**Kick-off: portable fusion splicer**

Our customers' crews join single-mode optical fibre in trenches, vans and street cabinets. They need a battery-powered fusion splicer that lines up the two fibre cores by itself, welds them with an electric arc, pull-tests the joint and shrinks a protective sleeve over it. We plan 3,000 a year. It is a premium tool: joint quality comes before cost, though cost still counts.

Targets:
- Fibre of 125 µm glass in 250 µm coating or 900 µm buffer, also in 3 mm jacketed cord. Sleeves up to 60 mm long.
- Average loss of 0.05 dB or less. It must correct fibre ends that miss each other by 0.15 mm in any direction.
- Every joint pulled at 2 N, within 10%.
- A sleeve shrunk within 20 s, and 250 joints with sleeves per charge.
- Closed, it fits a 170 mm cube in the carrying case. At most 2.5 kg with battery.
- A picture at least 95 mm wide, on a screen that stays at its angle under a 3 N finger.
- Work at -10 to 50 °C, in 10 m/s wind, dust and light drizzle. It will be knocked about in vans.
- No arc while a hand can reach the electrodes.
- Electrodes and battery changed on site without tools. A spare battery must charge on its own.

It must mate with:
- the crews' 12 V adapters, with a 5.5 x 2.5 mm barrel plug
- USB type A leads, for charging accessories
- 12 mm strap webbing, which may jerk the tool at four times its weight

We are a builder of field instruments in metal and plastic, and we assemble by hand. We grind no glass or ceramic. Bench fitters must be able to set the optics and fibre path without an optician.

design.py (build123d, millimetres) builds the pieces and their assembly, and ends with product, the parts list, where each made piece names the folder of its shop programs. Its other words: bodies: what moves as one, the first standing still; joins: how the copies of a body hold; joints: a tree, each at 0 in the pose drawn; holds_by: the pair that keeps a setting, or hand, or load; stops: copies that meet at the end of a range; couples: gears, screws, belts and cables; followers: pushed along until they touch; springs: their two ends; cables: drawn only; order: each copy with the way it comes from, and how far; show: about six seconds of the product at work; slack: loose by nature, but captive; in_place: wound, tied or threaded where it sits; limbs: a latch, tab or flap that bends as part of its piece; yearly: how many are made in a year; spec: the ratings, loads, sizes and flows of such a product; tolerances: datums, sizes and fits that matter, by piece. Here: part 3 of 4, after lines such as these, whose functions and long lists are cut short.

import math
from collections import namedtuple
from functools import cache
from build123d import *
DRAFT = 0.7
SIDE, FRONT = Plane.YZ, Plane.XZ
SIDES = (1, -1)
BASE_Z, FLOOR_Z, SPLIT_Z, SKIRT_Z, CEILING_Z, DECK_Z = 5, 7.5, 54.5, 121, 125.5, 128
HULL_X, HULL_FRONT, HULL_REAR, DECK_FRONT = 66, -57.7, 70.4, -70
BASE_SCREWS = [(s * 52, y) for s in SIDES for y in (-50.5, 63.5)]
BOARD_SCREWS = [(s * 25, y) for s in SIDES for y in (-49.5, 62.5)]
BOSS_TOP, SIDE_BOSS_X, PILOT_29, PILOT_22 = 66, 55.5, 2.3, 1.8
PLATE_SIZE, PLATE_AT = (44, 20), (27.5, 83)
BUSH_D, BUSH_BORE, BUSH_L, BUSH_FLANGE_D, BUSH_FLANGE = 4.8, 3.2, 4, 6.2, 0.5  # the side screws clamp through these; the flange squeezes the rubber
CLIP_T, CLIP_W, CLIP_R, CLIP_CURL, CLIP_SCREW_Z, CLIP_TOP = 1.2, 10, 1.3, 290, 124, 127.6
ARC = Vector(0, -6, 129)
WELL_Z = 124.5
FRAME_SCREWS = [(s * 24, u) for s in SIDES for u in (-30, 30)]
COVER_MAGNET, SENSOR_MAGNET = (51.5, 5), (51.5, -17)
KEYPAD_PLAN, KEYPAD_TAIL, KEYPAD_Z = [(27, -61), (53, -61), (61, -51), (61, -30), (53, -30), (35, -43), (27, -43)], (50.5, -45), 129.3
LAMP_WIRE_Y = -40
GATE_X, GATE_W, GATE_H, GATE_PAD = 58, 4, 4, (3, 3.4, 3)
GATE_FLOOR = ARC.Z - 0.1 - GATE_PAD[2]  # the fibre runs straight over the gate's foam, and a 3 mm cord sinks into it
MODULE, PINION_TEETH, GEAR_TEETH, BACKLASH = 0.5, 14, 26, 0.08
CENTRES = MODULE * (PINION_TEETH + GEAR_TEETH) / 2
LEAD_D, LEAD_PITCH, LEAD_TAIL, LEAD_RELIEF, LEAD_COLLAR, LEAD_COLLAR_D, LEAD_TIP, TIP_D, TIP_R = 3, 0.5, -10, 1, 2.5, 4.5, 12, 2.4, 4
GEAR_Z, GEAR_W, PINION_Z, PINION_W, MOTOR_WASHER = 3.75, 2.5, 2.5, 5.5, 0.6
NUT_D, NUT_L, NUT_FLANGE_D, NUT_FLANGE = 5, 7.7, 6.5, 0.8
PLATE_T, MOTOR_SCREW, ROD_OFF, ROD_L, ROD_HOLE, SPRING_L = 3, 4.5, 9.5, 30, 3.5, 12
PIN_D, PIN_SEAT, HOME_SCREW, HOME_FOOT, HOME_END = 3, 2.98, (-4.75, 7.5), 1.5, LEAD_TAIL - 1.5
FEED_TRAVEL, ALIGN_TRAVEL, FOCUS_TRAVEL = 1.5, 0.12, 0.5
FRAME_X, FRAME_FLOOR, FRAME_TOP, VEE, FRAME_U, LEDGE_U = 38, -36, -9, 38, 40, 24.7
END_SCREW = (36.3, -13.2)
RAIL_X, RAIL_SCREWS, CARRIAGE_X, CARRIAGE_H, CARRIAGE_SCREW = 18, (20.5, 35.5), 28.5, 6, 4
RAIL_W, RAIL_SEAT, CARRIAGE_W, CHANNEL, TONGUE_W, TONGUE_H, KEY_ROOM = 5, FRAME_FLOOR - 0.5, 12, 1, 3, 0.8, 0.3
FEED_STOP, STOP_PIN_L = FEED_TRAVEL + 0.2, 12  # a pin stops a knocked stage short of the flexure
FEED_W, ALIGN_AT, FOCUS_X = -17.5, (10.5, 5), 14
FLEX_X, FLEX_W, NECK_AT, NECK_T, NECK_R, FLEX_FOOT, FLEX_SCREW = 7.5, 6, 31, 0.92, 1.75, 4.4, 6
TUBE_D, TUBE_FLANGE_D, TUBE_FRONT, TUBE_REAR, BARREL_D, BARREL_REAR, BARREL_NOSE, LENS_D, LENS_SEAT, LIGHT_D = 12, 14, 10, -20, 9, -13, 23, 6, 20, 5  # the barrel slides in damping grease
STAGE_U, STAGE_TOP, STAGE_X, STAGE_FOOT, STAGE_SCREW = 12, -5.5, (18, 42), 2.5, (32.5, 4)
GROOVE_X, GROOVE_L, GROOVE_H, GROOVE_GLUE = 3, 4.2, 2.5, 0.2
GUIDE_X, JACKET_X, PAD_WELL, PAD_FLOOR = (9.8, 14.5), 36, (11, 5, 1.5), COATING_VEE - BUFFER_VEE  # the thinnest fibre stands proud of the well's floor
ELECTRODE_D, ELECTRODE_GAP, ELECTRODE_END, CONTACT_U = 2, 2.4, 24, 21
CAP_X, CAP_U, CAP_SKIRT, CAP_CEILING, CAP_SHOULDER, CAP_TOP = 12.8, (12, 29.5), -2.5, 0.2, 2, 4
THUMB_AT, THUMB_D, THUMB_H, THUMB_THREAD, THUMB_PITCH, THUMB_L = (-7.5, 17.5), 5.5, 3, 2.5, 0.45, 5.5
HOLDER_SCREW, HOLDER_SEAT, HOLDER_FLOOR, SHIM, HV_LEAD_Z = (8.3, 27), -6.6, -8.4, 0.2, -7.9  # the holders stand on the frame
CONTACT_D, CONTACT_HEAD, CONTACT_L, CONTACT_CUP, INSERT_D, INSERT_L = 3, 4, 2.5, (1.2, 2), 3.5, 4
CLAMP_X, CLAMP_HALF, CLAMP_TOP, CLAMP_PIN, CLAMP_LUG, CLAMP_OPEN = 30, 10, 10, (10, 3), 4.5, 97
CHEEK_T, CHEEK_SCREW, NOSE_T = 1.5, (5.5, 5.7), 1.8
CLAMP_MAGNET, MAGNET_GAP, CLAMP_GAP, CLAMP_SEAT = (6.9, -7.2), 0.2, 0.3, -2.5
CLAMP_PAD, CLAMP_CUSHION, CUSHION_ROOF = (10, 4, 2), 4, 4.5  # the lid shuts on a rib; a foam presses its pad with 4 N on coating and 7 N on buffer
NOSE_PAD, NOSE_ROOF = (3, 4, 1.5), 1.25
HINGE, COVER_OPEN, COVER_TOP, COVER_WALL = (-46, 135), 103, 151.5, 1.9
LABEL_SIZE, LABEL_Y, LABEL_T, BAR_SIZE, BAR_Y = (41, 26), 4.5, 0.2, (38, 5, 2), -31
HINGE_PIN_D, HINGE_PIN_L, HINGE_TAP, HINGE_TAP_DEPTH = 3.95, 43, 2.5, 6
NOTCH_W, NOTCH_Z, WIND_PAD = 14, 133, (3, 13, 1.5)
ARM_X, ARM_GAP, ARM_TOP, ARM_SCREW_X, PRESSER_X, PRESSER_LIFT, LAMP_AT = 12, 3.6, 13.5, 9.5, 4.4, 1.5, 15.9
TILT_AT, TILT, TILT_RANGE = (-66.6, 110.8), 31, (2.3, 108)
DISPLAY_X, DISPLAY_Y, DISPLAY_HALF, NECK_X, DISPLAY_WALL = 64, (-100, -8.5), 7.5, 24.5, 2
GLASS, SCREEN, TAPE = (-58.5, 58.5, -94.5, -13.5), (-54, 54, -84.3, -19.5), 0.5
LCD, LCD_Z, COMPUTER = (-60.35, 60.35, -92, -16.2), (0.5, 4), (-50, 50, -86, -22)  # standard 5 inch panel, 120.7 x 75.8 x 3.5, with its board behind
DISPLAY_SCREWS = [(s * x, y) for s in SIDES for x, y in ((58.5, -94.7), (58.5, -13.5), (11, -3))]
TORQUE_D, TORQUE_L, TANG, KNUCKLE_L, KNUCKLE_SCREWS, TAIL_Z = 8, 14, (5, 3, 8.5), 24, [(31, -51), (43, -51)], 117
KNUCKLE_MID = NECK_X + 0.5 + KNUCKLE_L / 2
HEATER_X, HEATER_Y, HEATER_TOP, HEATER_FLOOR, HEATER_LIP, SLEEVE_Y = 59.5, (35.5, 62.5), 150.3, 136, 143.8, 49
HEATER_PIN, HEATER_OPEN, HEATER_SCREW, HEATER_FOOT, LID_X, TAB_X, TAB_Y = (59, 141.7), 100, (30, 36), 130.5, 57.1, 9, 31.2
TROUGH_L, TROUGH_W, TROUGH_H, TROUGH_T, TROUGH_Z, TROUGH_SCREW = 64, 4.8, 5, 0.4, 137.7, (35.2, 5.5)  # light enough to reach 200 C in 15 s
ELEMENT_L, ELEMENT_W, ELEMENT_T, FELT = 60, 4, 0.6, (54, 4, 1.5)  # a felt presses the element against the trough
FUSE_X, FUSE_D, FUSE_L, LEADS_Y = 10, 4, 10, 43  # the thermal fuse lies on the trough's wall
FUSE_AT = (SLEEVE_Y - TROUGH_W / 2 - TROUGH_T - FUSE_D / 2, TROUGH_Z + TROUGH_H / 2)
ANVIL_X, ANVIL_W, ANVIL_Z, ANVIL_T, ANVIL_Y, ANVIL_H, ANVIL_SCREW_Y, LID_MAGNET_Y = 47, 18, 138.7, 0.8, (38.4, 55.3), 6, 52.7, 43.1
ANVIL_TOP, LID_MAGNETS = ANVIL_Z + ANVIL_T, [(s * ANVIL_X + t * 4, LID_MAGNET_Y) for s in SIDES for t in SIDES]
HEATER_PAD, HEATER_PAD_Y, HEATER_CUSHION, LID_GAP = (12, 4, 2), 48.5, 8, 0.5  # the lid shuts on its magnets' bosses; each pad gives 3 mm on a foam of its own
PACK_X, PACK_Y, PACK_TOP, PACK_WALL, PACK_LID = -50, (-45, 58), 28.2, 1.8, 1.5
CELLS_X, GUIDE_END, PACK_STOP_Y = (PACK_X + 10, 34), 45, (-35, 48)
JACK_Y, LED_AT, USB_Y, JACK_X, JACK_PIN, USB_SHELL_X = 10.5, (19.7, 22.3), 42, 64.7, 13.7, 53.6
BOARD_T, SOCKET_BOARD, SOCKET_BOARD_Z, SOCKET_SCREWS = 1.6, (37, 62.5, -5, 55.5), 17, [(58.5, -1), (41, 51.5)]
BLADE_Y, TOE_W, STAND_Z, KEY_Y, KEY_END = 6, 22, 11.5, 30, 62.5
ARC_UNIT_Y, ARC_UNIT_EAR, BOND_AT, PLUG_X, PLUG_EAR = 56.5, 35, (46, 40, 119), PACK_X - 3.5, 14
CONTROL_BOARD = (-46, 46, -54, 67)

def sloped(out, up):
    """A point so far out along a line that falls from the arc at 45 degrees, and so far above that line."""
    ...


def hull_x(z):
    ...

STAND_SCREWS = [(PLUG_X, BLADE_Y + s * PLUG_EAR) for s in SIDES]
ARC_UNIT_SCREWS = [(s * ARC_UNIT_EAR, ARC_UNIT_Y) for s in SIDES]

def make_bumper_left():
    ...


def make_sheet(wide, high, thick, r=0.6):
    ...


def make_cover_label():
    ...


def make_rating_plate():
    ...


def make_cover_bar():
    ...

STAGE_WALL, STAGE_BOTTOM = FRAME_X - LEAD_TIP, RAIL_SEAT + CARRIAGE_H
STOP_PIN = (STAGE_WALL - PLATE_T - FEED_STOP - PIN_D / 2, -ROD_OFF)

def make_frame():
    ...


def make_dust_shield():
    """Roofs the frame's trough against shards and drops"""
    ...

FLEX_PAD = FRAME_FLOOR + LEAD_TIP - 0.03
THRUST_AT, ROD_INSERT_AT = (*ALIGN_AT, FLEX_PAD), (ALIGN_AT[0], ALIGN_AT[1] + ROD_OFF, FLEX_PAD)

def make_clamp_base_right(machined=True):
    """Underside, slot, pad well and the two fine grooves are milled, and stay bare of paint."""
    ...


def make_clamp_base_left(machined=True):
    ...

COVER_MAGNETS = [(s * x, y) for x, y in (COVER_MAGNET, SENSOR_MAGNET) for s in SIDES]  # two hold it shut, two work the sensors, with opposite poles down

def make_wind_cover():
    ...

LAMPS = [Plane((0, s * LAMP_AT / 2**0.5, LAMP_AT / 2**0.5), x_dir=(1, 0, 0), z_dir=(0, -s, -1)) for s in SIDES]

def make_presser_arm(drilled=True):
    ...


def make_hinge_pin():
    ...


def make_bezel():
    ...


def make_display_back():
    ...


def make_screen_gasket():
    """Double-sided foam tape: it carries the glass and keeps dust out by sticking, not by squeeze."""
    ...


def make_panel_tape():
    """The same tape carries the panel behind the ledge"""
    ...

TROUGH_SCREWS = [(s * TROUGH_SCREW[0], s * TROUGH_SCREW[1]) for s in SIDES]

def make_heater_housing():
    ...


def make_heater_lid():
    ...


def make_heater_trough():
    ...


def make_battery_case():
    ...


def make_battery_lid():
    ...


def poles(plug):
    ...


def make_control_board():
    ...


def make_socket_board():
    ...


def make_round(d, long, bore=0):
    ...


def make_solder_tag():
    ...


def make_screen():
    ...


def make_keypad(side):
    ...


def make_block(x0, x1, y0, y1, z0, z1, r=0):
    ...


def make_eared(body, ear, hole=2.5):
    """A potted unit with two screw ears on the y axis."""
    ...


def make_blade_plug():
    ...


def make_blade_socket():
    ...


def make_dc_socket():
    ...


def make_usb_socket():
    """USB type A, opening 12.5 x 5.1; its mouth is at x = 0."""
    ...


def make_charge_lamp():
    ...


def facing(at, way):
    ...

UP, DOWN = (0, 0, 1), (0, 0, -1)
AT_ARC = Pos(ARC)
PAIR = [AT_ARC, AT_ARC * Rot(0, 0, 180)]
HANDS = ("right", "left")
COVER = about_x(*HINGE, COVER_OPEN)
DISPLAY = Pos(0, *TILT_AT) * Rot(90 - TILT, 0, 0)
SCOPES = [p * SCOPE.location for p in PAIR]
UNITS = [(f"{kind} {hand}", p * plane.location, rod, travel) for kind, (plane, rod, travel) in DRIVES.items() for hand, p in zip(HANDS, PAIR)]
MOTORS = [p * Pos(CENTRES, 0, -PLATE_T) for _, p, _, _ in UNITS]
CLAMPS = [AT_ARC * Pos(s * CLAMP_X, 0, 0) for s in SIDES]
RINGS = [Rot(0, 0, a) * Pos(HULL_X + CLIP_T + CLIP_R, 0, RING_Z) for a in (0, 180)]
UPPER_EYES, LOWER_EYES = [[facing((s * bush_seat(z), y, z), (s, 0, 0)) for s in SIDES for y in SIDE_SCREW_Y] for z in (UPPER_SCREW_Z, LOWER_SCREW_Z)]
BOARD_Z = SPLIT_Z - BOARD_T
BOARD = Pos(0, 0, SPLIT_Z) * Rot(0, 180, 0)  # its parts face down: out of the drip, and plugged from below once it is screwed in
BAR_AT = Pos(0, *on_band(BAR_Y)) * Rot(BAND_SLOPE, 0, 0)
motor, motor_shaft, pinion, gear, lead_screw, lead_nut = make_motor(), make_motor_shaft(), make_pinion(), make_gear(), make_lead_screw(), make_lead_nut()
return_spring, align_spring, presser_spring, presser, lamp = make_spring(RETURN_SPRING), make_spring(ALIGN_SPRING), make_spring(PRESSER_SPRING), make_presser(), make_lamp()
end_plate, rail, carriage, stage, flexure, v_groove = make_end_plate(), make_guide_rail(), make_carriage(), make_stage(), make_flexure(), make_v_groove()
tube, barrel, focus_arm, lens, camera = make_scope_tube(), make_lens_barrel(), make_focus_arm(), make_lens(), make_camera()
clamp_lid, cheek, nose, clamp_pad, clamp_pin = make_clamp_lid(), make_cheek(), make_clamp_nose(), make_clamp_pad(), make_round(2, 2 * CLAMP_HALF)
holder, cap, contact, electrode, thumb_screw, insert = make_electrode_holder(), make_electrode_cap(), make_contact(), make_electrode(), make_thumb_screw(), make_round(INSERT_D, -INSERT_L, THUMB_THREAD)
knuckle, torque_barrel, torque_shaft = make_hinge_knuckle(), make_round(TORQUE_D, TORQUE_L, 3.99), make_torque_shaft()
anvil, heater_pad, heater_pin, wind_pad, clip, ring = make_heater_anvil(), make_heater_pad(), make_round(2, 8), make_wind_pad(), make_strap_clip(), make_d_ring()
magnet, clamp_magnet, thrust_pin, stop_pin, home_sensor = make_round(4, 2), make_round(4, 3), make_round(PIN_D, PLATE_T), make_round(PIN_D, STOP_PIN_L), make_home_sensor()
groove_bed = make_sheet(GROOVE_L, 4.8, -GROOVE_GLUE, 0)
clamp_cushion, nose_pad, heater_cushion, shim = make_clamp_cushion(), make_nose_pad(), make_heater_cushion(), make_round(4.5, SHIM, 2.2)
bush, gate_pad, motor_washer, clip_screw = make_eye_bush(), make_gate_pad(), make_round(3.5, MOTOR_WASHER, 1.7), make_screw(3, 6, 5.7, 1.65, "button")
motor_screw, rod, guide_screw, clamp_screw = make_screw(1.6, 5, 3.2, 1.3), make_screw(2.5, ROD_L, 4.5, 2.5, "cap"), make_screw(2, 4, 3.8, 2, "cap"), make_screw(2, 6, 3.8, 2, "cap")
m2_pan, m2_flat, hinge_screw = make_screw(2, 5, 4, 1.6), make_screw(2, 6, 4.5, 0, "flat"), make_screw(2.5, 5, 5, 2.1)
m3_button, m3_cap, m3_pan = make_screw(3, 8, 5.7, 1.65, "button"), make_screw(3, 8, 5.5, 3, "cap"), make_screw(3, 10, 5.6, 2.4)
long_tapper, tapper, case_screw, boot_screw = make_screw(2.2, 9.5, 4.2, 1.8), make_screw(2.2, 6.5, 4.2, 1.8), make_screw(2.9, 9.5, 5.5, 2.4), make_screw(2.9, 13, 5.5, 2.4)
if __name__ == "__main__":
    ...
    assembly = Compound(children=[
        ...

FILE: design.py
        Location() * make_bumper_left(),  # Bumper left-1
        *[p * bush for p in UPPER_EYES + LOWER_EYES],  # Eye bush
        *[p * Pos(0, 0, BUSH_L) * m3_pan for p in UPPER_EYES],  # Bumper screw
        *[p * Pos(0, 0, BUSH_L) * boot_screw for p in LOWER_EYES],  # Boot screw

        *[facing((x, y, SPLIT_Z - 2.5), DOWN) * case_screw for x, y in BASE_SCREWS],  # Base screw
        *[p * clip for p in RINGS],  # Strap clip
        *[p * ring for p in RINGS],  # D-ring
        *[facing((s * (HULL_X + CLIP_T), 0, CLIP_SCREW_Z), (s, 0, 0)) * clip_screw for s in SIDES],  # Clip screw
        Pos(hull_x(PLATE_AT[1]), PLATE_AT[0], PLATE_AT[1]) * Rot(0, DRAFT, 0) * SIDE.location * make_rating_plate(),  # Rating plate-1
        Pos(0, 0, KEYPAD_Z) * make_keypad(1),  # Keypad right-1
        Pos(0, 0, KEYPAD_Z) * make_keypad(-1),  # Keypad left-1
        *[Pos(s * COVER_MAGNET[0], COVER_MAGNET[1], DECK_Z - 2) * magnet for s in SIDES],  # Deck magnet
        *[Pos(s * GATE_X, ARC.Y, GATE_FLOOR) * gate_pad for s in SIDES],  # Gate pad
        Pos(*SENSOR_MAGNET, CEILING_Z) * make_block(-1.5, 4.5, -3, 3, -2.5, 0),  # Cover sensor-1
        Pos(-SENSOR_MAGNET[0], SENSOR_MAGNET[1], CEILING_Z) * make_block(-4.5, 1.5, -3, 3, -2.5, 0),  # Left cover sensor-1
        Pos(0, LAMP_WIRE_Y, SKIRT_Z + 0.5) * make_round(3, 7, 2),  # Grommet-1
        AT_ARC * make_frame(),  # Frame-1
        *[facing((x, ARC.Y + u, WELL_Z - 1.7), UP) * m3_button for x, u in FRAME_SCREWS if u > 0],  # Frame screw
        *[facing((x, ARC.Y + u, WELL_Z - 1.7), UP) * m3_button for x, u in FRAME_SCREWS if u < 0],  # Front frame screw
        *[p * end_plate for p in PAIR],  # End plate
        *[p * facing((FRAME_X + PLATE_T, s * END_SCREW[0], END_SCREW[1]), (1, 0, 0)) * m3_cap for p in PAIR for s in SIDES],  # End screw
        *[p * motor for p in MOTORS[:2]],  # Feed motor
        *[p * motor_shaft for p in MOTORS[:2]],  # Feed motor shaft
        *[p * motor for p in MOTORS[2:4]],  # Align motor
        *[p * motor_shaft for p in MOTORS[2:4]],  # Align motor shaft
        *[p * motor for p in MOTORS[4:]],  # Focus motor
        *[p * motor_shaft for p in MOTORS[4:]],  # Focus motor shaft
        *[p * Pos(0, s * MOTOR_SCREW, PLATE_T) * motor_washer for p in MOTORS for s in SIDES],  # Motor washer
        *[p * Pos(0, s * MOTOR_SCREW, PLATE_T + MOTOR_WASHER) * motor_screw for p in MOTORS for s in SIDES],  # Motor screw
        *[p * Pos(CENTRES, 0, PINION_Z) * pinion for _, p, _, _ in UNITS],  # Pinion
        *[p * Pos(0, 0, GEAR_Z) * gear for _, p, _, _ in UNITS],  # Gear
        *[p * lead_screw for _, p, _, _ in UNITS],  # Lead screw
        *[p * lead_nut for _, p, _, _ in UNITS],  # Lead nut
        *[p * facing((*at, -PLATE_T - SPRING_L), DOWN) * rod for _, p, at, _ in UNITS],  # Spring rod, thread lock
        *[p * Pos(*at, -PLATE_T - SPRING_L) * return_spring for name, p, at, _ in UNITS if "align" not in name],  # Return spring
        *[p * Pos(*at, -PLATE_T - SPRING_L) * align_spring for name, p, at, _ in UNITS if "align" in name],  # Align spring
        *[p * Pos(0, 0, FLEX_PAD - FRAME_FLOOR if "align" in name else LEAD_TIP) * thrust_pin for name, p, _, _ in UNITS],  # Thrust pin
        *[p * home_sensor for _, p, _, _ in UNITS],  # Home sensor
        *[p * facing((*HOME_SCREW, -PLATE_T - HOME_FOOT), DOWN) * guide_screw for _, p, _, _ in UNITS],  # Sensor screw

        *[p * Pos(*STOP_PIN, FRAME_FLOOR - PLATE_T) * stop_pin for p in PAIR],  # Stop pin

        AT_ARC * Pos(0, 0, FRAME_TOP) * make_dust_shield(),  # Dust shield-1
        *[p * Pos(0, 0, RAIL_SEAT) * rail for p in PAIR],  # Guide rail
        *[p * Pos(0, 0, RAIL_SEAT) * carriage for p in PAIR],  # Carriage
        *[p * facing((x, 0, FRAME_FLOOR - PLATE_T), DOWN) * clamp_screw for p in PAIR for x in RAIL_SCREWS],  # Rail screw
        *[p * stage for p in PAIR],  # Stage
        *[p * Pos(CARRIAGE_X, s * CARRIAGE_SCREW, STAGE_BOTTOM + STAGE_FOOT) * guide_screw for p in PAIR for s in SIDES],  # Stage screw
        *[p * flexure for p in PAIR],  # Flexure
        *[p * facing((-ALIGN_AT[0], s * FLEX_SCREW, -PLATE_T), DOWN) * long_tapper for p in SCOPES[::-1] for s in SIDES],  # Flexure screw
        *[p * facing(ROD_INSERT_AT, DOWN) * insert for p in PAIR],  # Rod insert
        *[p * Pos(GROOVE_X + GROOVE_L / 2, 0, -GROOVE_H) * groove_bed for p in PAIR],  # Groove bed
        *[p * v_groove for p in PAIR],  # V-groove
        *[p * tube for p in SCOPES],  # Scope tube
        *[p * barrel for p in SCOPES],  # Lens barrel
        *[p * Pos(0, 0, LEAD_TIP) * focus_arm for p in SCOPES],  # Focus arm
        *[p * Pos(0, 0, LENS_SEAT) * lens for p in SCOPES],  # Objective lens
        *[p * Pos(0, 0, TUBE_REAR) * camera for p in SCOPES],  # Camera
        AT_ARC * make_clamp_base_right(),  # Clamp base right-1
        AT_ARC * make_clamp_base_left(),  # Clamp base left-1
        *[p * Pos(STAGE_SCREW[0], s * STAGE_SCREW[1], CLAMP_SEAT) * clamp_screw for p in PAIR for s in SIDES],  # Clamp screw
        *[p * clamp_lid for p in CLAMPS],  # Clamp lid
        *[p * facing((-CLAMP_HALF, *CLAMP_PIN), (1, 0, 0)) * clamp_pin for p in CLAMPS],  # Clamp pin
        *[p * Pos(0, 0, PAD_FLOOR) * clamp_pad for p in CLAMPS],  # Clamp pad
        *[p * Pos(0, 0, PAD_FLOOR + CLAMP_PAD[2]) * clamp_cushion for p in CLAMPS],  # Clamp cushion
        *[p * Pos(GUIDE_X[1] - 0.2 - NOSE_PAD[0] / 2, 0, NOSE_ROOF - NOSE_PAD[2]) * nose_pad for p in PAIR],  # Nose pad
        *[p * Pos(s * CLAMP_MAGNET[0], CLAMP_MAGNET[1], -3) * clamp_magnet for p in CLAMPS for s in SIDES],  # Base magnet
        *[p * Pos(s * CLAMP_MAGNET[0], CLAMP_MAGNET[1], MAGNET_GAP) * clamp_magnet for p in CLAMPS for s in SIDES],  # Lid magnet
        *[p * SIDE.offset(t * s * (CLAMP_HALF + CHEEK_T / 2) - CHEEK_T / 2).location * cheek for p, s in zip(CLAMPS, SIDES) for t in SIDES],  # Cheek
        *[p * SIDE.offset(CLAMP_X - CLAMP_HALF - CHEEK_T).location * Rot(0, 180, 0) * nose for p in PAIR],  # Clamp nose
        *[p * facing((CLAMP_X + CLAMP_HALF + CHEEK_T, s * CHEEK_SCREW[0], CHEEK_SCREW[1]), (1, 0, 0)) * m2_pan for p in PAIR for s in SIDES],  # Cheek screw
        *[p * facing((CLAMP_X - CLAMP_HALF - CHEEK_T - NOSE_T, s * CHEEK_SCREW[0], CHEEK_SCREW[1]), (-1, 0, 0)) * m2_flat for p in PAIR for s in SIDES],  # Nose screw
        *[p * holder for p in PAIR],  # Electrode holder
        *[p * Pos(s * HOLDER_SCREW[0], HOLDER_SCREW[1], FRAME_TOP) * shim for p in PAIR for s in SIDES],  # Holder shim
        *[p * Pos(s * HOLDER_SCREW[0], HOLDER_SCREW[1], HOLDER_SEAT) * clamp_screw for p in PAIR for s in SIDES],  # Holder screw
        *[p * Pos(*THUMB_AT, -0.1) * insert for p in PAIR],  # Insert
        *[p * Pos(0, CONTACT_U, -2) * contact for p in PAIR],  # Contact
        *[p * Rot(-90, 0, 0) * electrode for p in PAIR],  # Electrode
        *[p * cap for p in PAIR],  # Electrode cap
        *[p * Pos(*THUMB_AT, CAP_SHOULDER) * thumb_screw for p in PAIR],  # Thumb screw
        COVER * make_wind_cover(),  # Wind cover-1
        COVER * Pos(0, LABEL_Y, COVER_TOP - LABEL_T) * make_cover_label(),  # Cover label-1
        COVER * BAR_AT * make_cover_bar(),  # Cover bar-1
        *[COVER * Pos(s * (GATE_X - 0.5), ARC.Y, NOTCH_Z - WIND_PAD[2]) * wind_pad for s in SIDES],  # Wind pad
        *[COVER * Pos(*at, DECK_Z) * magnet for at in COVER_MAGNETS],  # Cover magnet
        COVER * AT_ARC * make_presser_arm(),  # Presser arm-1
        *[COVER * AT_ARC * facing((s * ARM_SCREW_X, 0, ARM_TOP - 2), DOWN) * tapper for s in SIDES],  # Arm screw
        *[COVER * AT_ARC * Pos(s * PRESSER_X, 0, ARM_TOP) * presser for s in SIDES],  # Presser
        *[COVER * AT_ARC * Pos(s * PRESSER_X, 0, ARM_TOP + 1) * presser_spring for s in SIDES],  # Presser spring
        *[COVER * AT_ARC * p.location * Pos(0, 0, -1) * lamp for p in LAMPS],  # Lamp
        facing((0, *HINGE), (1, 0, 0)) * make_hinge_pin(),  # Hinge pin-1
        *[facing((s * HINGE_PIN_L / 2, *HINGE), (s, 0, 0)) * hinge_screw for s in SIDES],  # Hinge screw
        DISPLAY * make_bezel(),  # Bezel-1
        DISPLAY * make_display_back(),  # Display back-1
        DISPLAY * Pos(0, 0, DISPLAY_HALF - 1.5) * make_screen_gasket(),  # Screen gasket-1
        DISPLAY * make_block(*GLASS, DISPLAY_HALF - 1, DISPLAY_HALF, 3),  # Touch glass-1
        DISPLAY * Pos(0, 0, LCD_Z[1]) * make_panel_tape(),  # Panel tape-1
        DISPLAY * make_screen(),  # Screen-1
        *[DISPLAY * facing((x, y, -2.2), DOWN) * tapper for x, y in DISPLAY_SCREWS],  # Display screw
        *[DISPLAY * Pos(s * (NECK_X + 0.5), 0, 0) * Rot(0, s * 90, 90) * torque_shaft for s in SIDES],  # Torque hinge shaft
        *[facing((s * (NECK_X + 0.5), *TILT_AT), (s, 0, 0)) * torque_barrel for s in SIDES],  # Torque hinge barrel
        *[Pos(s * KNUCKLE_MID, 0, 0) * knuckle for s in SIDES],  # Hinge knuckle
        *[facing((s * x, y, TAIL_Z), DOWN) * m3_button for s in SIDES for x, y in KNUCKLE_SCREWS],  # Knuckle screw
        Location() * make_heater_housing(),  # Heater housing-1
        *[Pos(s * HEATER_SCREW[0], HEATER_SCREW[1], HEATER_FOOT) * m3_cap for s in SIDES],  # Heater screw
        Pos(0, SLEEVE_Y, TROUGH_Z) * Pos(0, 0, -ELEMENT_T) * make_sheet(ELEMENT_L, ELEMENT_W, ELEMENT_T, 0),  # Heating element-1
        Pos(0, SLEEVE_Y, HEATER_FLOOR) * make_sheet(*FELT, 0),  # Heater felt-1
        facing((FUSE_X, *FUSE_AT), (1, 0, 0)) * make_round(FUSE_D, FUSE_L),  # Thermal fuse-1
        Pos(0, LEADS_Y, HEATER_FLOOR + 2) * make_round(5, -14, 3),  # Heater grommet-1
        Pos(0, SLEEVE_Y, TROUGH_Z) * make_heater_trough(),  # Heater trough-1
        *[Pos(x, SLEEVE_Y + y, TROUGH_Z + TROUGH_T) * tapper for x, y in TROUGH_SCREWS],  # Trough screw
        *[Pos(s * ANVIL_X, 0, ANVIL_Z) * anvil for s in SIDES],  # Heater anvil
        *[Pos(s * ANVIL_X, ANVIL_SCREW_Y, ANVIL_TOP) * tapper for s in SIDES],  # Anvil screw
        Location() * make_heater_lid(),  # Heater lid-1
        *[Pos(s * ANVIL_X, HEATER_PAD_Y, ANVIL_TOP) * heater_pad for s in SIDES],  # Heater pad
        *[Pos(s * ANVIL_X, HEATER_PAD_Y, ANVIL_TOP + HEATER_PAD[2]) * heater_cushion for s in SIDES],  # Heater cushion
        *[Pos(*at, ANVIL_TOP + 0.1) * clamp_magnet for at in LID_MAGNETS],  # Heater magnet
        *[facing((s * (HEATER_X - 8.3), *HEATER_PIN), (s, 0, 0)) * heater_pin for s in SIDES],  # Heater pin
        BOARD * make_control_board(),  # Control board-1
        *[facing((x, y, BOARD_Z), DOWN) * case_screw for x, y in BOARD_SCREWS],  # Board screw
        Pos(0, ARC_UNIT_Y, SKIRT_Z) * Rot(180, 0, 90) * make_eared(make_block(-10, 10, -30, 30, 0, 22, 2), ARC_UNIT_EAR, 3.4),  # Arc unit-1
        *[facing((x, y, SKIRT_Z - 2), DOWN) * clip_screw for x, y in ARC_UNIT_SCREWS],  # Arc unit screw
        Pos(BOND_AT) * Rot(180, 0, 0) * make_solder_tag(),  # Bonding tag-1
        Pos(BOND_AT) * facing((0, 0, -0.3), DOWN) * clip_screw,  # Bonding screw-1
        Pos(PLUG_X, BLADE_Y, STAND_Z) * make_blade_plug(),  # Battery plug-1
        *[Pos(x, y, STAND_Z + 2) * tapper for x, y in STAND_SCREWS],  # Stand screw
        Location() * make_battery_case(),  # Battery case-1
        Location() * make_battery_lid(),  # Battery lid-1
        Pos(0, 0, FLOOR_Z + PACK_WALL) * make_block(*CELLS_X, -41.5, 54.5, 0, 16, 2),  # Cell pack-1
        Pos(PACK_X, BLADE_Y, FLOOR_Z + PACK_WALL) * make_blade_socket(),  # Battery socket-1
        Pos(0, 0, SOCKET_BOARD_Z - BOARD_T) * make_socket_board(),  # Socket board-1
        *[Pos(x, y, SOCKET_BOARD_Z) * tapper for x, y in SOCKET_SCREWS],  # Socket screw
        Pos(JACK_X, JACK_Y, SOCKET_BOARD_Z) * make_dc_socket(),  # DC socket-1
        Pos(JACK_X - 0.8, USB_Y, SOCKET_BOARD_Z) * make_usb_socket(),  # USB socket-1
        Pos(JACK_X + 0.3, LED_AT[0], SOCKET_BOARD_Z) * make_charge_lamp(),  # Charge lamp-1
    ])


def copies(name, *numbers):
    return [f"{name}-{n}" for n in numbers]


def first(count, name):
    return copies(name, *range(1, count + 1))


def point(place, *at):
    return [round(v, 3) for v in (place * Pos(*at)).position]


def way(place, *along):
    return [round(v, 4) for v in (place * Pos(*along)).position - place.position]


def put(names, side, travel=40):
    return {"put": names, "from": list(side), "travel": travel}


def made(name, material, finish, **more):
    return {name: {"folder": name.lower().replace(" ", "_").replace("-", "_"), "material": material, "finish": finish, **more}}


def unit(name, material, finish, grams, **more):
    return {"bought": name, "material": material, "finish": finish, "grams": grams, **more}


def thread(male, d, pitch, start, end):
    return {"male": male, "d": d, "pitch": pitch, "from": list(start), "to": list(end)}


def wire(d, finish, points):
    """A wire that runs straight and bends round corners: (x, y, z) on the frame, or (body, point)."""
    bodies, at = zip(*[(p[0], Vector(p[1])) if len(p) == 2 else ("frame", Vector(p)) for p in points])
    marks = []
    for k, (a, b) in enumerate(zip(at, at[1:])):
        along, bend = (b - a).normalized(), min(4, (b - a).length / 3)
        marks += [(bodies[k], a + along * bend * (k > 0), along), (bodies[k + 1], b - along * bend * (k < len(at) - 2), along)]
    return {"d": d, "finish": finish, "through": [[body, *[[round(v, 3) for v in vector] for vector in vectors]] for body, *vectors in marks]}


def harness(plug, d, *route, ends=None, sheath="plastic"):
    """A wire from each pole of a plug on the control board; they run side by side, round the board's edge if they go up, and part for their ends."""
    edge, y = math.copysign(CONTROL_BOARD[1] + 5, route[0][0]), min(max(plug.y, -40), 53)
    route = [(edge, y, BOARD_Z - 14), (edge, y, BOSS_TOP + 2)] * (route[0][2] > SPLIT_Z) + list(route)
    wires = []
    for k, pole in enumerate(poles(plug)):
        aside = (pole - Vector(plug.x, plug.y)) * (1.1 * d / plug.pitch)
        along = [(body, Vector(p) + Vector(-aside.X, aside.Y)) for body, p in [p if len(p) == 2 else ("frame", p) for p in route]]
        wires.append(wire(d, f"{'black' if k else 'red'} {sheath}", [*[point(BOARD, pole.X, pole.Y, BOARD_T + z) for z in (0, 14)], *along, *(ends[k] if ends else [])]))
    return wires


def drive_route(place, x, z):
    """Up to the back of a drive's motor or sensor."""
    behind = point(place, x, 0, z - 2)
    return [(behind[0], behind[1], BOSS_TOP + 1.5), behind, point(place, x, 0, z)]


def arc_lead(s):
    """From a contact, over the dust shield and round the frame, to its socket in the arc unit."""
    x, y, z, socket = -51 + 1.5 * s, ARC.Y + s * CONTACT_U, ARC.Z + HV_LEAD_Z, ARC_UNIT_Y - 5 * s
    return [(0, y, ARC.Z - 2 - CONTACT_L), (0, y, z), (x, y, z), (x, socket, z), (x, socket, 108), (-30, socket, 108)]


def to_element(x):
    """Down beside the trough, to a pad on the element's edge."""
    return [(x, *FUSE_AT), (x, FUSE_AT[0], TROUGH_Z - ELEMENT_T), (x, SLEEVE_Y - ELEMENT_W / 2, TROUGH_Z - ELEMENT_T)]


def lamp_route(n):
    """Up through the deck beside the hinge, and along the top of the presser arm."""
    on_arm, y = lambda *at: ("cover", point(COVER * AT_ARC, *at)), LAMP_WIRE_Y + 1.5 - n
    return [(-13, -49, 90), (-8, -49, 116), (0, -47, 121), (0, y, 121), (0, y, 140.5), on_arm(0, -31, 10), on_arm(0, -19, 13), *[on_arm(0, u, 17.5) for u in (-12, 12) if n == 1],
            ("cover", point(COVER * AT_ARC * LAMPS[n - 1].location, 0, 0, -5))]

def motor_copies(n):
    """Body and shaft of the n-th drive's motor."""
    kind, hand = UNITS[n - 1][0].split()
    return [f"{kind.title()} {part}-{HANDS.index(hand) + 1}" for part in ("motor", "motor shaft")]


def drive_steps(n):
    """Nut and motor go on their plate, then the lead screw with its gear, the pinion and the sensor."""
    front, back = way(UNITS[n - 1][1], *UP), way(UNITS[n - 1][1], *DOWN)
    return [put([f"Lead nut-{n}"], front, 9), put(motor_copies(n), back, 14), *[put(copies(name, 2 * n - 1, 2 * n), front, 7) for name in ("Motor washer", "Motor screw")],
            put([f"Lead screw-{n}"], front, 12), put([f"Gear-{n}"], front, 9), put([f"Pinion-{n}"], front, 7),
            put([f"Home sensor-{n}"], back, 22), put([f"Sensor screw-{n}"], back, 10)]


def spring_steps(n):
    return [put([name], way(UNITS[n - 1][1], *DOWN), 32) for name in (SPRINGS[n - 1], f"{ROD}-{n}")]


def scope_steps(n):
    axis, back = way(SCOPES[n - 1], *UP), way(SCOPES[n - 1], *DOWN)
    return [{"group": f"objective {n}", "steps": [{"put": [f"Focus arm-{n}"]}, put([f"Thrust pin-{4 + n}"], back, 5), put([f"Lens barrel-{n}"], back, 15), put([f"Objective lens-{n}"], axis, 6)]},
            put([f"@objective {n}"], axis, 45), *spring_steps(4 + n), put([f"Camera-{n}"], back, 10)]


def flexure_steps(n):
    out, two = way(PAIR[n - 1], 1, 0, 0), (2 * n - 1, 2 * n)
    return [{"group": f"flexure {n}", "steps": [{"put": [f"Flexure-{n}"]}, put([f"Thrust pin-{2 + n}", f"Rod insert-{n}"], DOWN, 5)]},
            put([f"@flexure {n}"], out, 35), put(copies("Flexure screw", *two), way(SCOPES[2 - n], *DOWN), 10), *spring_steps(2 + n),
            put([f"Guide rail-{n}", f"Carriage-{n}"], out, 25), put(copies("Rail screw", *two), DOWN, 10)]


def stage_steps(n):
    out, two = way(PAIR[n - 1], 1, 0, 0), (2 * n - 1, 2 * n)
    return [{"group": f"stage {n}", "steps": [{"put": [f"Stage-{n}"]}, put([f"Thrust pin-{n}"], out, 5)]}, put([f"@stage {n}"], UP, 30), put(copies("Stage screw", *two), UP, 30),
            {"group": f"feed {n}", "steps": [{"put": [f"End plate-{n}"]}, *drive_steps(n)]}, put([f"@feed {n}"], out, 20), put(copies("End screw", *two), out, 12), *spring_steps(n),
            put([f"Clamp base {HANDS[n - 1]}-1"], UP, 15), put(copies("Base magnet", *two) + copies("Clamp screw", *two), UP, 10)]


def lid_steps(n):
    out, two = way(PAIR[n - 1], 1, 0, 0), (2 * n - 1, 2 * n)
    inward = [-v for v in out]
    return [{"group": f"lid {n}", "steps": [{"put": [f"Clamp lid-{n}"]}, put([*copies("Lid magnet", *two), f"Clamp cushion-{n}"], DOWN, 7), put([f"Clamp pad-{n}"], DOWN, 5),
                                            put([f"Cheek-{2 * n}"], inward, 5), put([f"Clamp nose-{n}"], inward, 5), put(copies("Nose screw", *two), inward, 7), put([f"Nose pad-{n}"], DOWN, 5)]},
            put([f"@lid {n}"], UP, 15), put([f"Clamp pin-{n}"], out, 22), put([f"Cheek-{2 * n - 1}"], out, 5), put(copies("Cheek screw", *two), out, 7)]


def sideways(name, each, travel=20):
    return [put(copies(name, *range(k * each + 1, (k + 1) * each + 1)), (s, 0, 0), travel) for k, s in enumerate(SIDES)]


BLACK, GREY, RUBBER, PAINT, ANODISED = "#1c1c1e plastic", "#303032 plastic", "#18181a rubber", "#232325 paint", "black anodised"
MOTOR = "geared stepper motor GM12-15BY 5 V 1 W, 1:{}, D shaft 3 mm"
GEARBOX = {"Feed": 10, "Align": 100, "Focus": 10}  # a step moves the screw 1.3 or 0.13 micrometres
ROD = "Spring rod, thread lock"
GUIDE = "miniature linear guide size 5, rail 20 long, tapped from below"
TORQUE_HINGE = "torque hinge, round insert 8 mm, 0.25 N m"
TOUCH = "5 inch touch display 800 x 480 with vision computer 5 V 3 W"
SCREEN_OUT, SCREEN_IN = way(DISPLAY, *UP), way(DISPLAY, *DOWN)
COVER_OUT, COVER_IN = way(COVER, *UP), way(COVER, *DOWN)
SHUT = {"wind cover": -COVER_OPEN}
TURNS = {name: travel / LEAD_PITCH * 360 for name, _, _, travel in UNITS}
RATIO = GEAR_TEETH / PINION_TEETH
NECK = (ALIGN_AT[0], *sloped(NECK_AT, 0))
FLEX_ANGLE = round(math.degrees(ALIGN_TRAVEL / (NECK[1] - ALIGN_AT[1])), 2)
SPRINGS = [*first(2, "Return spring"), *first(2, "Align spring"), *copies("Return spring", 3, 4)]

product = {
    "name": "Optical fibre fusion splicer",
    "yearly": 3000,
    "pieces": {
        **made("Deck", "aluminium A380", PAINT), **made("Shell", "PC-ABS V0", "#d99a7c paint"), **made("Base", "PC-ABS V0", BLACK),
        **made("Boot", "rubber EPDM", RUBBER), **made("Bumper right", "rubber EPDM", RUBBER), **made("Bumper left", "rubber EPDM", RUBBER),
        **made("Eye bush", "brass C360", "blackened brass"), **made("Strap clip", "stainless steel 304", "stainless steel", set=True),
        **made("Rating plate", "PET", "#d5d7dc plastic"), **made("Cover label", "PET", "#1a96ee plastic"), **made("Dust shield", "PET", BLACK),
        **made("Frame", "aluminium 6063-T6", ANODISED), **made("End plate", "aluminium 5052-H32", ANODISED), **made("Stage", "aluminium 6063-T6", ANODISED),
        **made("Pinion", "PA6", BLACK), **made("Gear", "acetal (POM)", BLACK),
        **made("Lead screw", "stainless steel 303", "stainless steel", threads=[thread(True, LEAD_D, LEAD_PITCH, (0, 0, LEAD_TAIL), (0, 0, LEAD_RELIEF))]),
        **made("Lead nut", "brass C360", "brass", threads=[thread(False, LEAD_D, LEAD_PITCH, (0, 0, -NUT_L), (0, 0, NUT_FLANGE))]),
        **made("Return spring", "stainless steel 304", "stainless steel"), **made("Align spring", "stainless steel 304", "stainless steel"), **made("Presser spring", "stainless steel 304", "stainless steel"),
        **made("Flexure", "PBT-GF30", BLACK), **made("Scope tube", "aluminium 6061-T6", ANODISED), **made("Lens barrel", "brass C360", "blackened brass"),
        **made("Focus arm", "aluminium 5052-H32", ANODISED),
        **made("Clamp base right", "aluminium A380", PAINT), **made("Clamp base left", "aluminium A380", PAINT), **made("Clamp lid", "aluminium A380", "#48484b paint"),
        **made("Cheek", "stainless steel 304", "stainless steel"), **made("Clamp nose", "PA6-GF30", GREY), **made("Clamp pad", "rubber NBR", RUBBER),
        **made("Clamp cushion", "foam", RUBBER), **made("Nose pad", "foam", RUBBER),
        **made("Electrode holder", "PBT-GF30 V0", GREY), **made("Electrode cap", "PBT-GF30 V0", GREY), **made("Contact", "brass C360", "brass"),
        **made("Thumb screw", "stainless steel 303", "stainless steel", threads=[thread(True, THUMB_THREAD, THUMB_PITCH, (0, 0, -THUMB_L), (0, 0, -0.9))]),
        **made("Wind cover", "PC-ABS V0", GREY), **made("Cover bar", "rubber EPDM", RUBBER), **made("Wind pad", "foam", RUBBER), **made("Gate pad", "foam", RUBBER),
        **made("Presser arm", "PBT-GF30 V0", BLACK), **made("Hinge pin", "stainless steel 303", "stainless steel"),
        **made("Bezel", "PC-ABS", GREY), **made("Display back", "PC-ABS", GREY), **made("Screen gasket", "foam", RUBBER), **made("Panel tape", "foam", RUBBER),
        **made("Hinge knuckle", "aluminium 6063-T6", ANODISED),
        **made("Heater housing", "PPS-GF40", BLACK), **made("Heater lid", "PPS-GF40", GREY), **made("Heater trough", "aluminium 5052-H32", "aluminium"),
        **made("Heater anvil", "stainless steel 430", "stainless steel"), **made("Heater pad", "rubber FKM", RUBBER), **made("Heater cushion", "foam", RUBBER),
        **made("Battery case", "PC-ABS V0", BLACK), **made("Battery lid", "PC-ABS V0", BLACK),
        **made("Control board", "FR4", "green plastic"), **made("Socket board", "FR4", "green plastic"),
        **{name: {"bought": size, **({"finish": "stainless steel"} if size.startswith("ISO") else {})} for size, names in {
            "ISO7045 M3x10": ["Bumper screw"], "ISO7380 M3x6": ["Clip screw", "Arc unit screw", "Bonding screw"], "ISO7380 M3x8": ["Frame screw", "Knuckle screw"], "ISO4762 M3x8": ["End screw", "Heater screw"],
            "TAPPING 2.9x13": ["Boot screw"], "TAPPING 2.9x9.5": ["Base screw", "Board screw"], "TAPPING 2.2x9.5": ["Flexure screw"],
            "TAPPING 2.2x6.5": ["Trough screw", "Anvil screw", "Arm screw", "Display screw", "Stand screw", "Socket screw"],
            "ISO7045 M1.6x5": ["Motor screw"], "ISO4762 M2.5x30": [ROD], "ISO4762 M2x6": ["Rail screw", "Clamp screw", "Holder screw"], "ISO4762 M2x4": ["Stage screw", "Sensor screw"],
            "ISO7045 M2x5": ["Cheek screw"], "ISO10642 M2x6": ["Nose screw"], "ISO7045 M2.5x5": ["Hinge screw"], "INSERT M2.5x4": ["Insert", "Rod insert"],
            "ISO2338 2x20": ["Clamp pin"], "ISO2338 2x8": ["Heater pin"], "ISO2338 3x12": ["Stop pin"], "MAGNET 4x2": ["Deck magnet", "Cover magnet"],
            "MAGNET 4x3": ["Base magnet", "Lid magnet", "Heater magnet"], "LED 3": ["Lamp"]}.items() for name in names},
        "Front frame screw": {"bought": "ISO7380 M3x8", "finish": "blackened steel"}, "Thrust pin": unit("hardened roller DIN 5402 3 x 3", "bearing steel", "ground steel", 0.17),
        "D-ring": unit("welded D-ring of hard-drawn wire 1.6, for 12 mm webbing", "stainless steel", "stainless steel", 0.75),
        "Home sensor": unit("slotted photo-interrupter module 3.3 V, gap 4", "plastic", BLACK, 0.6), "Holder shim": unit("shim washer 2.2 x 4.5 x 0.2", "stainless steel", "stainless steel", 0.02),
        "Groove bed": unit("mineral-filled epoxy resin", "epoxy resin", BLACK, 0.01), "Bonding tag": unit("solder tag M3, straight", "brass, tinned", "tinned", 0.105),
        **{f"{kind} motor": unit(MOTOR.format(ratio), "steel", "zinc steel", 12, threads=[thread(False, 1.6, 0.35, (0, s * MOTOR_SCREW, 0), (0, s * MOTOR_SCREW, -2)) for s in SIDES])
           for kind, ratio in GEARBOX.items()},
        **{f"{kind} motor shaft": unit(MOTOR.format(ratio), "steel", "steel", 0.5) for kind, ratio in GEARBOX.items()},
        "Motor washer": unit("spacer washer 1.7 x 3.5 x 0.6", "stainless steel", "stainless steel", 0.03),
        "Guide rail": unit(GUIDE, "bearing steel", "ground steel", 3, threads=[thread(False, 2, 0.4, (x, 0, 0), (x, 0, 3.7)) for x in RAIL_SCREWS]),
        "Carriage": unit(GUIDE, "bearing steel", "ground steel", 5, threads=[thread(False, 2, 0.4, (CARRIAGE_X, s * CARRIAGE_SCREW, CARRIAGE_H), (CARRIAGE_X, s * CARRIAGE_SCREW, CARRIAGE_H - 2)) for s in SIDES]),
        "Torque hinge barrel": unit(TORQUE_HINGE, "steel", "steel", 4), "Torque hinge shaft": unit(TORQUE_HINGE, "steel", "steel", 2),
        "V-groove": unit("zirconia fibre V-groove block", "ceramic", "#4a96f5 plastic", 0.3), "Presser": unit("zirconia headed pin 2.4 x 18", "ceramic", "white plastic", 0.5),
        "Electrode": unit("tungsten splicer electrode 2 x 23 with collar", "tungsten", "chrome", 1.2), "Objective lens": unit("achromatic doublet 6 mm, f 12 mm", "glass", "clear glass", 0.3),
        "Camera": unit("CMOS camera module 12 x 12, 3.3 V 0.2 W", "plastic", BLACK, 1), "Cover sensor": unit("Hall switch module 3.3 V, for a south pole", "plastic", BLACK, 0.3),
        "Left cover sensor": unit("Hall switch module 3.3 V, for a north pole", "plastic", BLACK, 0.3),
        "Keypad right": unit("membrane keypad, 3 keys, right", "PET", "white plastic", 1), "Keypad left": unit("membrane keypad, 3 keys, left", "PET", "white plastic", 1),
        "Touch glass": unit(TOUCH, "glass", "clear glass", 24), "Screen": unit(TOUCH, "glass", "#2f9fd8 plastic", 85),
        "Heating element": unit("ceramic heating plate 60 x 4 x 0.6, 10 V 30 W with thermistor", "ceramic", "white plastic", 0.6),
        "Thermal fuse": unit("thermal fuse 229 C 10 A, 4 x 10, sleeved", "brass", "nickel", 0.7), "Heater felt": unit("glass-fibre felt tape 4 x 1.5, cut 54 long", "glass-fibre felt", "white felt", 0.05),
        "Heater grommet": unit("silicone cable sleeve 3 x 5, cut 14 long", "silicone", RUBBER, 0.2),
        "Arc unit": unit("potted high-voltage arc module 12 V 15 W, current-regulated, with set-point, monitor and plug-in leads", "plastic", BLACK, 60),
        "Cell pack": unit("lithium-polymer pack 3S 11.1 V 3 x 4600 mAh with buck-boost charge controller, power path, protection and thermistor", "lithium cell", "#2b62b8 plastic", 275),
        "Battery plug": unit("battery blade plug, 3 poles, 12 V 7 A", "PBT", BLACK, 2), "Battery socket": unit("battery blade socket, 3 poles, 12 V 7 A", "PBT", BLACK, 2),
        "DC socket": unit("DC barrel socket 5.5 x 2.5 for boards, 5 A", "PBT", BLACK, 1.6), "USB socket": unit("USB type A socket, right-angle", "steel", "nickel", 1.8),
        "Grommet": unit("rubber cable sleeve 2 x 3, cut 7 long", "rubber", RUBBER, 0.1),
        "Charge lamp": unit("right-angle indicator LED 3 mm, green", "plastic", "#c8ccc8 plastic", 0.3),
    },
    "bodies": {
        "frame": [],
        "cover": ["Wind cover-1", "Cover label-1", "Cover bar-1", "Presser arm-1", "Hinge pin-1",
                  *first(4, "Cover magnet"), *[c for name in ("Wind pad", "Arm screw", "Presser spring", "Lamp", "Hinge screw") for c in first(2, name)]],
        "display": ["Bezel-1", "Display back-1", "Screen gasket-1", "Panel tape-1", "Touch glass-1", "Screen-1", *first(6, "Display screw"), *first(2, "Torque hinge shaft")],
        "heater lid": ["Heater lid-1", *first(2, "Heater pad"), *first(2, "Heater cushion"), *first(4, "Heater magnet"), *first(2, "Heater pin")],
        **{f"{name} motor": [motor_copies(n)[1], f"Pinion-{n}"] for n, (name, *_) in enumerate(UNITS, 1)},
        **{f"{name} screw": [f"Lead screw-{n}", f"Gear-{n}"] for n, (name, *_) in enumerate(UNITS, 1)},
        **{f"{body} {hand}": names for n, hand in enumerate(HANDS, 1) for two in [(2 * n - 1, 2 * n)] for body, names in {
            "feed": [f"Stage-{n}", f"Thrust pin-{n}", f"Carriage-{n}", f"{ROD}-{n}", f"Clamp base {hand}-1", f"Clamp pin-{n}", *[c for name in ("Stage screw", "Clamp screw", "Base magnet") for c in copies(name, *two)]],
            "focus": [f"Lens barrel-{n}", f"Focus arm-{n}", f"Thrust pin-{4 + n}", f"Objective lens-{n}", f"{ROD}-{4 + n}"],
            "clamp": [f"Clamp lid-{n}", f"Clamp pad-{n}", f"Clamp cushion-{n}", f"Clamp nose-{n}", f"Nose pad-{n}", *[c for name in ("Cheek", "Cheek screw", "Nose screw", "Lid magnet") for c in copies(name, *two)]],
            "presser": [f"Presser-{n}"], "ring": [f"D-ring-{n}"]}.items()},
    },
    # Labels, keypads, pads, gasket and cells stick by their own tape or adhesive back, inserts are heat-set, and the battery's lid is welded by ultrasound
    # The V-grooves are glued on a gauge wire that lies in both clamp bases; their bed of epoxy takes up the error in height
    # The electrode holders are screwed down on a gauge rod that lies in both and crosses that wire; their shims are picked to suit
    # The battery's snap is a latch: lifted from below, it lets the battery slide out
    "joins": [
        *[join for n in range(1, 7) for join in ([f"Pinion-{n}", motor_copies(n)[1], "glue"], [f"Gear-{n}", f"Lead screw-{n}", "press"])],
        *[[magnet, "Wind cover-1", "glue"] for magnet in first(4, "Cover magnet")],
        *[[f"Lead nut-{n}", f"End plate-{n}" if n < 3 else "Frame-1", "press"] for n in range(1, 7)],
        *[[f"{a}-{n}", f"{b}-{n}", how] for n in (1, 2) for a, b, how in (
            ("Groove bed", "Flexure", "glue"), ("V-groove", "Groove bed", "glue"), ("Thrust pin", "Stage", "press"), ("Rod insert", "Flexure", "press"),
            ("Focus arm", "Lens barrel", "press"), ("Objective lens", "Lens barrel", "glue"), ("Camera", "Scope tube", "glue"),
            ("Clamp cushion", "Clamp lid", "glue"), ("Clamp pad", "Clamp cushion", "glue"), ("Nose pad", "Clamp nose", "glue"), ("Heater pad", "Heater cushion", "glue"),
            ("Insert", "Electrode holder", "press"), ("Contact", "Electrode holder", "press"), ("Torque hinge barrel", "Hinge knuckle", "press"))],
        *[[f"{a}-{n}", f"{b}-1", how] for n in (1, 2) for a, b, how in (
            ("Scope tube", "Frame", "glue"), ("Deck magnet", "Deck", "glue"), ("Gate pad", "Deck", "glue"), ("Wind pad", "Wind cover", "glue"), ("Lamp", "Presser arm", "glue"),
            ("Stop pin", "Frame", "press"), ("Heater cushion", "Heater lid", "glue"), ("Heater pin", "Heater lid", "glue"))],
        *[join for n in (1, 2) for join in ([f"Thrust pin-{2 + n}", f"Flexure-{n}", "glue"], [f"Thrust pin-{4 + n}", f"Focus arm-{n}", "press"])],
        *[[magnet, "Heater lid-1", "glue"] for magnet in first(4, "Heater magnet")],
        *[[f"Base magnet-{n}", f"Clamp base {HANDS[n > 2]}-1", "glue"] for n in range(1, 5)],
        *[[f"Lid magnet-{n}", f"Clamp lid-{1 + (n > 2)}", "glue"] for n in range(1, 5)],
        *[[f"{a}-1", f"{b}-1", how] for a, b, how in (
            ("Rating plate", "Shell", "glue"), ("Cover label", "Wind cover", "glue"), ("Cover bar", "Wind cover", "glue"), ("Keypad right", "Deck", "glue"), ("Keypad left", "Deck", "glue"),
            ("Cover sensor", "Deck", "glue"), ("Left cover sensor", "Deck", "glue"), ("Grommet", "Deck", "glue"), ("Screen gasket", "Bezel", "glue"), ("Touch glass", "Screen gasket", "glue"), ("Panel tape", "Bezel", "glue"), ("Screen", "Panel tape", "glue"),
            ("Dust shield", "Frame", "glue"), ("Heater felt", "Heater housing", "glue"), ("Thermal fuse", "Heater housing", "glue"), ("Heater grommet", "Heater housing", "press"),
            ("Battery lid", "Battery case", "weld"), ("Battery case", "Base", "snap"), ("Cell pack", "Battery case", "glue"), ("Battery socket", "Battery case", "glue"),
            ("DC socket", "Socket board", "solder"), ("USB socket", "Socket board", "solder"), ("Charge lamp", "Socket board", "solder"))],
    ],
    # Each drive homes on its light barrier, and the controller keeps its limits from there
    "joints": [
        {"name": "wind cover", "type": "hinge", "on": "frame", "moves": "cover", "at": [0, *HINGE], "axis": [1, 0, 0], "range": [-COVER_OPEN, 0], "holds_by": "hand"},
        {"name": "tilt", "type": "hinge", "on": "frame", "moves": "display", "at": [0, *TILT_AT], "axis": [-1, 0, 0], "range": [a - TILT for a in TILT_RANGE],
         "holds_by": ["Torque hinge barrel-1", "Torque hinge shaft-1"]},
        {"name": "heater lid", "type": "hinge", "on": "frame", "moves": "heater lid", "at": [0, *HEATER_PIN], "axis": [-1, 0, 0], "range": [0, HEATER_OPEN], "holds_by": "hand"},
        *[j for name, p, _, _ in UNITS for j in (
            {"name": f"{name} motor", "type": "hinge", "on": "frame", "moves": f"{name} motor", "at": point(p, CENTRES, 0, 0), "axis": way(p, *UP), "range": [-TURNS[name] * RATIO, TURNS[name] * RATIO]},
            {"name": f"{name} screw", "type": "screw", "on": "frame", "moves": f"{name} screw", "at": point(p, 0, 0, 0), "axis": way(p, *UP), "pitch": LEAD_PITCH, "range": [-TURNS[name], TURNS[name]]})],
        *[{"name": name, "type": "slide", "on": "frame", "moves": name, "at": point(p, 0, 0, LEAD_TIP), "axis": way(p, *UP), "range": [-travel, FEED_STOP if "feed" in name else travel]}
          for name, p, _, travel in UNITS if "align" not in name],
        *[j for n, (hand, s) in enumerate(zip(HANDS, SIDES), 1) for j in (
            {"name": f"clamp {hand}", "type": "hinge", "on": f"feed {hand}", "moves": f"clamp {hand}", "at": point(AT_ARC, s * CLAMP_X, *CLAMP_PIN), "axis": [-1, 0, 0], "range": [0, CLAMP_OPEN], "holds_by": "hand"},
            {"name": f"presser {hand}", "type": "slide", "on": "cover", "moves": f"presser {hand}", "at": point(COVER * AT_ARC, s * PRESSER_X, 0, ARM_TOP), "axis": COVER_OUT, "range": [0, 2.9]},
            {"name": f"ring {hand}", "type": "hinge", "on": "frame", "moves": f"ring {hand}", "at": point(RINGS[n - 1], 0, 0, 0), "axis": [0, -s, 0], "slack": True})],
    ],
    "limbs": [{"name": f"align {hand}", "of": f"Flexure-{n}", "box": [[0, -4, FLEX_PAD - 0.5], [15, NECK[1], 0]], "at": point(PAIR[n - 1], *NECK), "axis": way(PAIR[n - 1], -1, 0, 0),
               "range": [-FLEX_ANGLE, FLEX_ANGLE], "with": [f"V-groove-{n}", f"Groove bed-{n}", f"Thrust pin-{2 + n}", f"Rod insert-{n}", f"{ROD}-{2 + n}"]} for n, hand in enumerate(HANDS, 1)],
    "stops": [*[{"joint": "wind cover", "at": a, "between": ["Wind cover-1", "Deck-1"]} for a in (-COVER_OPEN, 0)],
              *[{"joint": f"feed {hand}", "at": FEED_STOP, "between": [f"Stage-{n}", f"Stop pin-{n}"]} for n, hand in enumerate(HANDS, 1)]],
    "couples": [{"follows": f"{name} screw", "drive": f"{name} motor", "ratio": -1 / RATIO, "between": [f"Gear-{n}", f"Pinion-{n}"]} for n, (name, *_) in enumerate(UNITS, 1)],
    "followers": [*[{"joint": name, "between": [f"Thrust pin-{n}", f"Lead screw-{n}"], "toward": -1} for n, (name, *_) in enumerate(UNITS, 1)],
                  *[{"joint": f"presser {hand}", "between": [f"Presser-{n}", f"V-groove-{n}"], "toward": -1} for n, hand in enumerate(HANDS, 1)]],
    "springs": [*[{"copy": spring, "from": [name, point(p, *at, -PLATE_T - SPRING_L)], "to": ["frame", point(p, *at, -PLATE_T)]} for spring, (name, p, at, _) in zip(SPRINGS, UNITS)],
                *[{"copy": f"Presser spring-{n}", "from": [f"presser {hand}", point(COVER * AT_ARC, s * PRESSER_X, 0, ARM_TOP + 1)], "to": ["cover", point(COVER, s * PRESSER_X, ARC.Y, COVER_TOP - COVER_WALL)]}
                  for n, (hand, s) in enumerate(zip(HANDS, SIDES), 1)]],
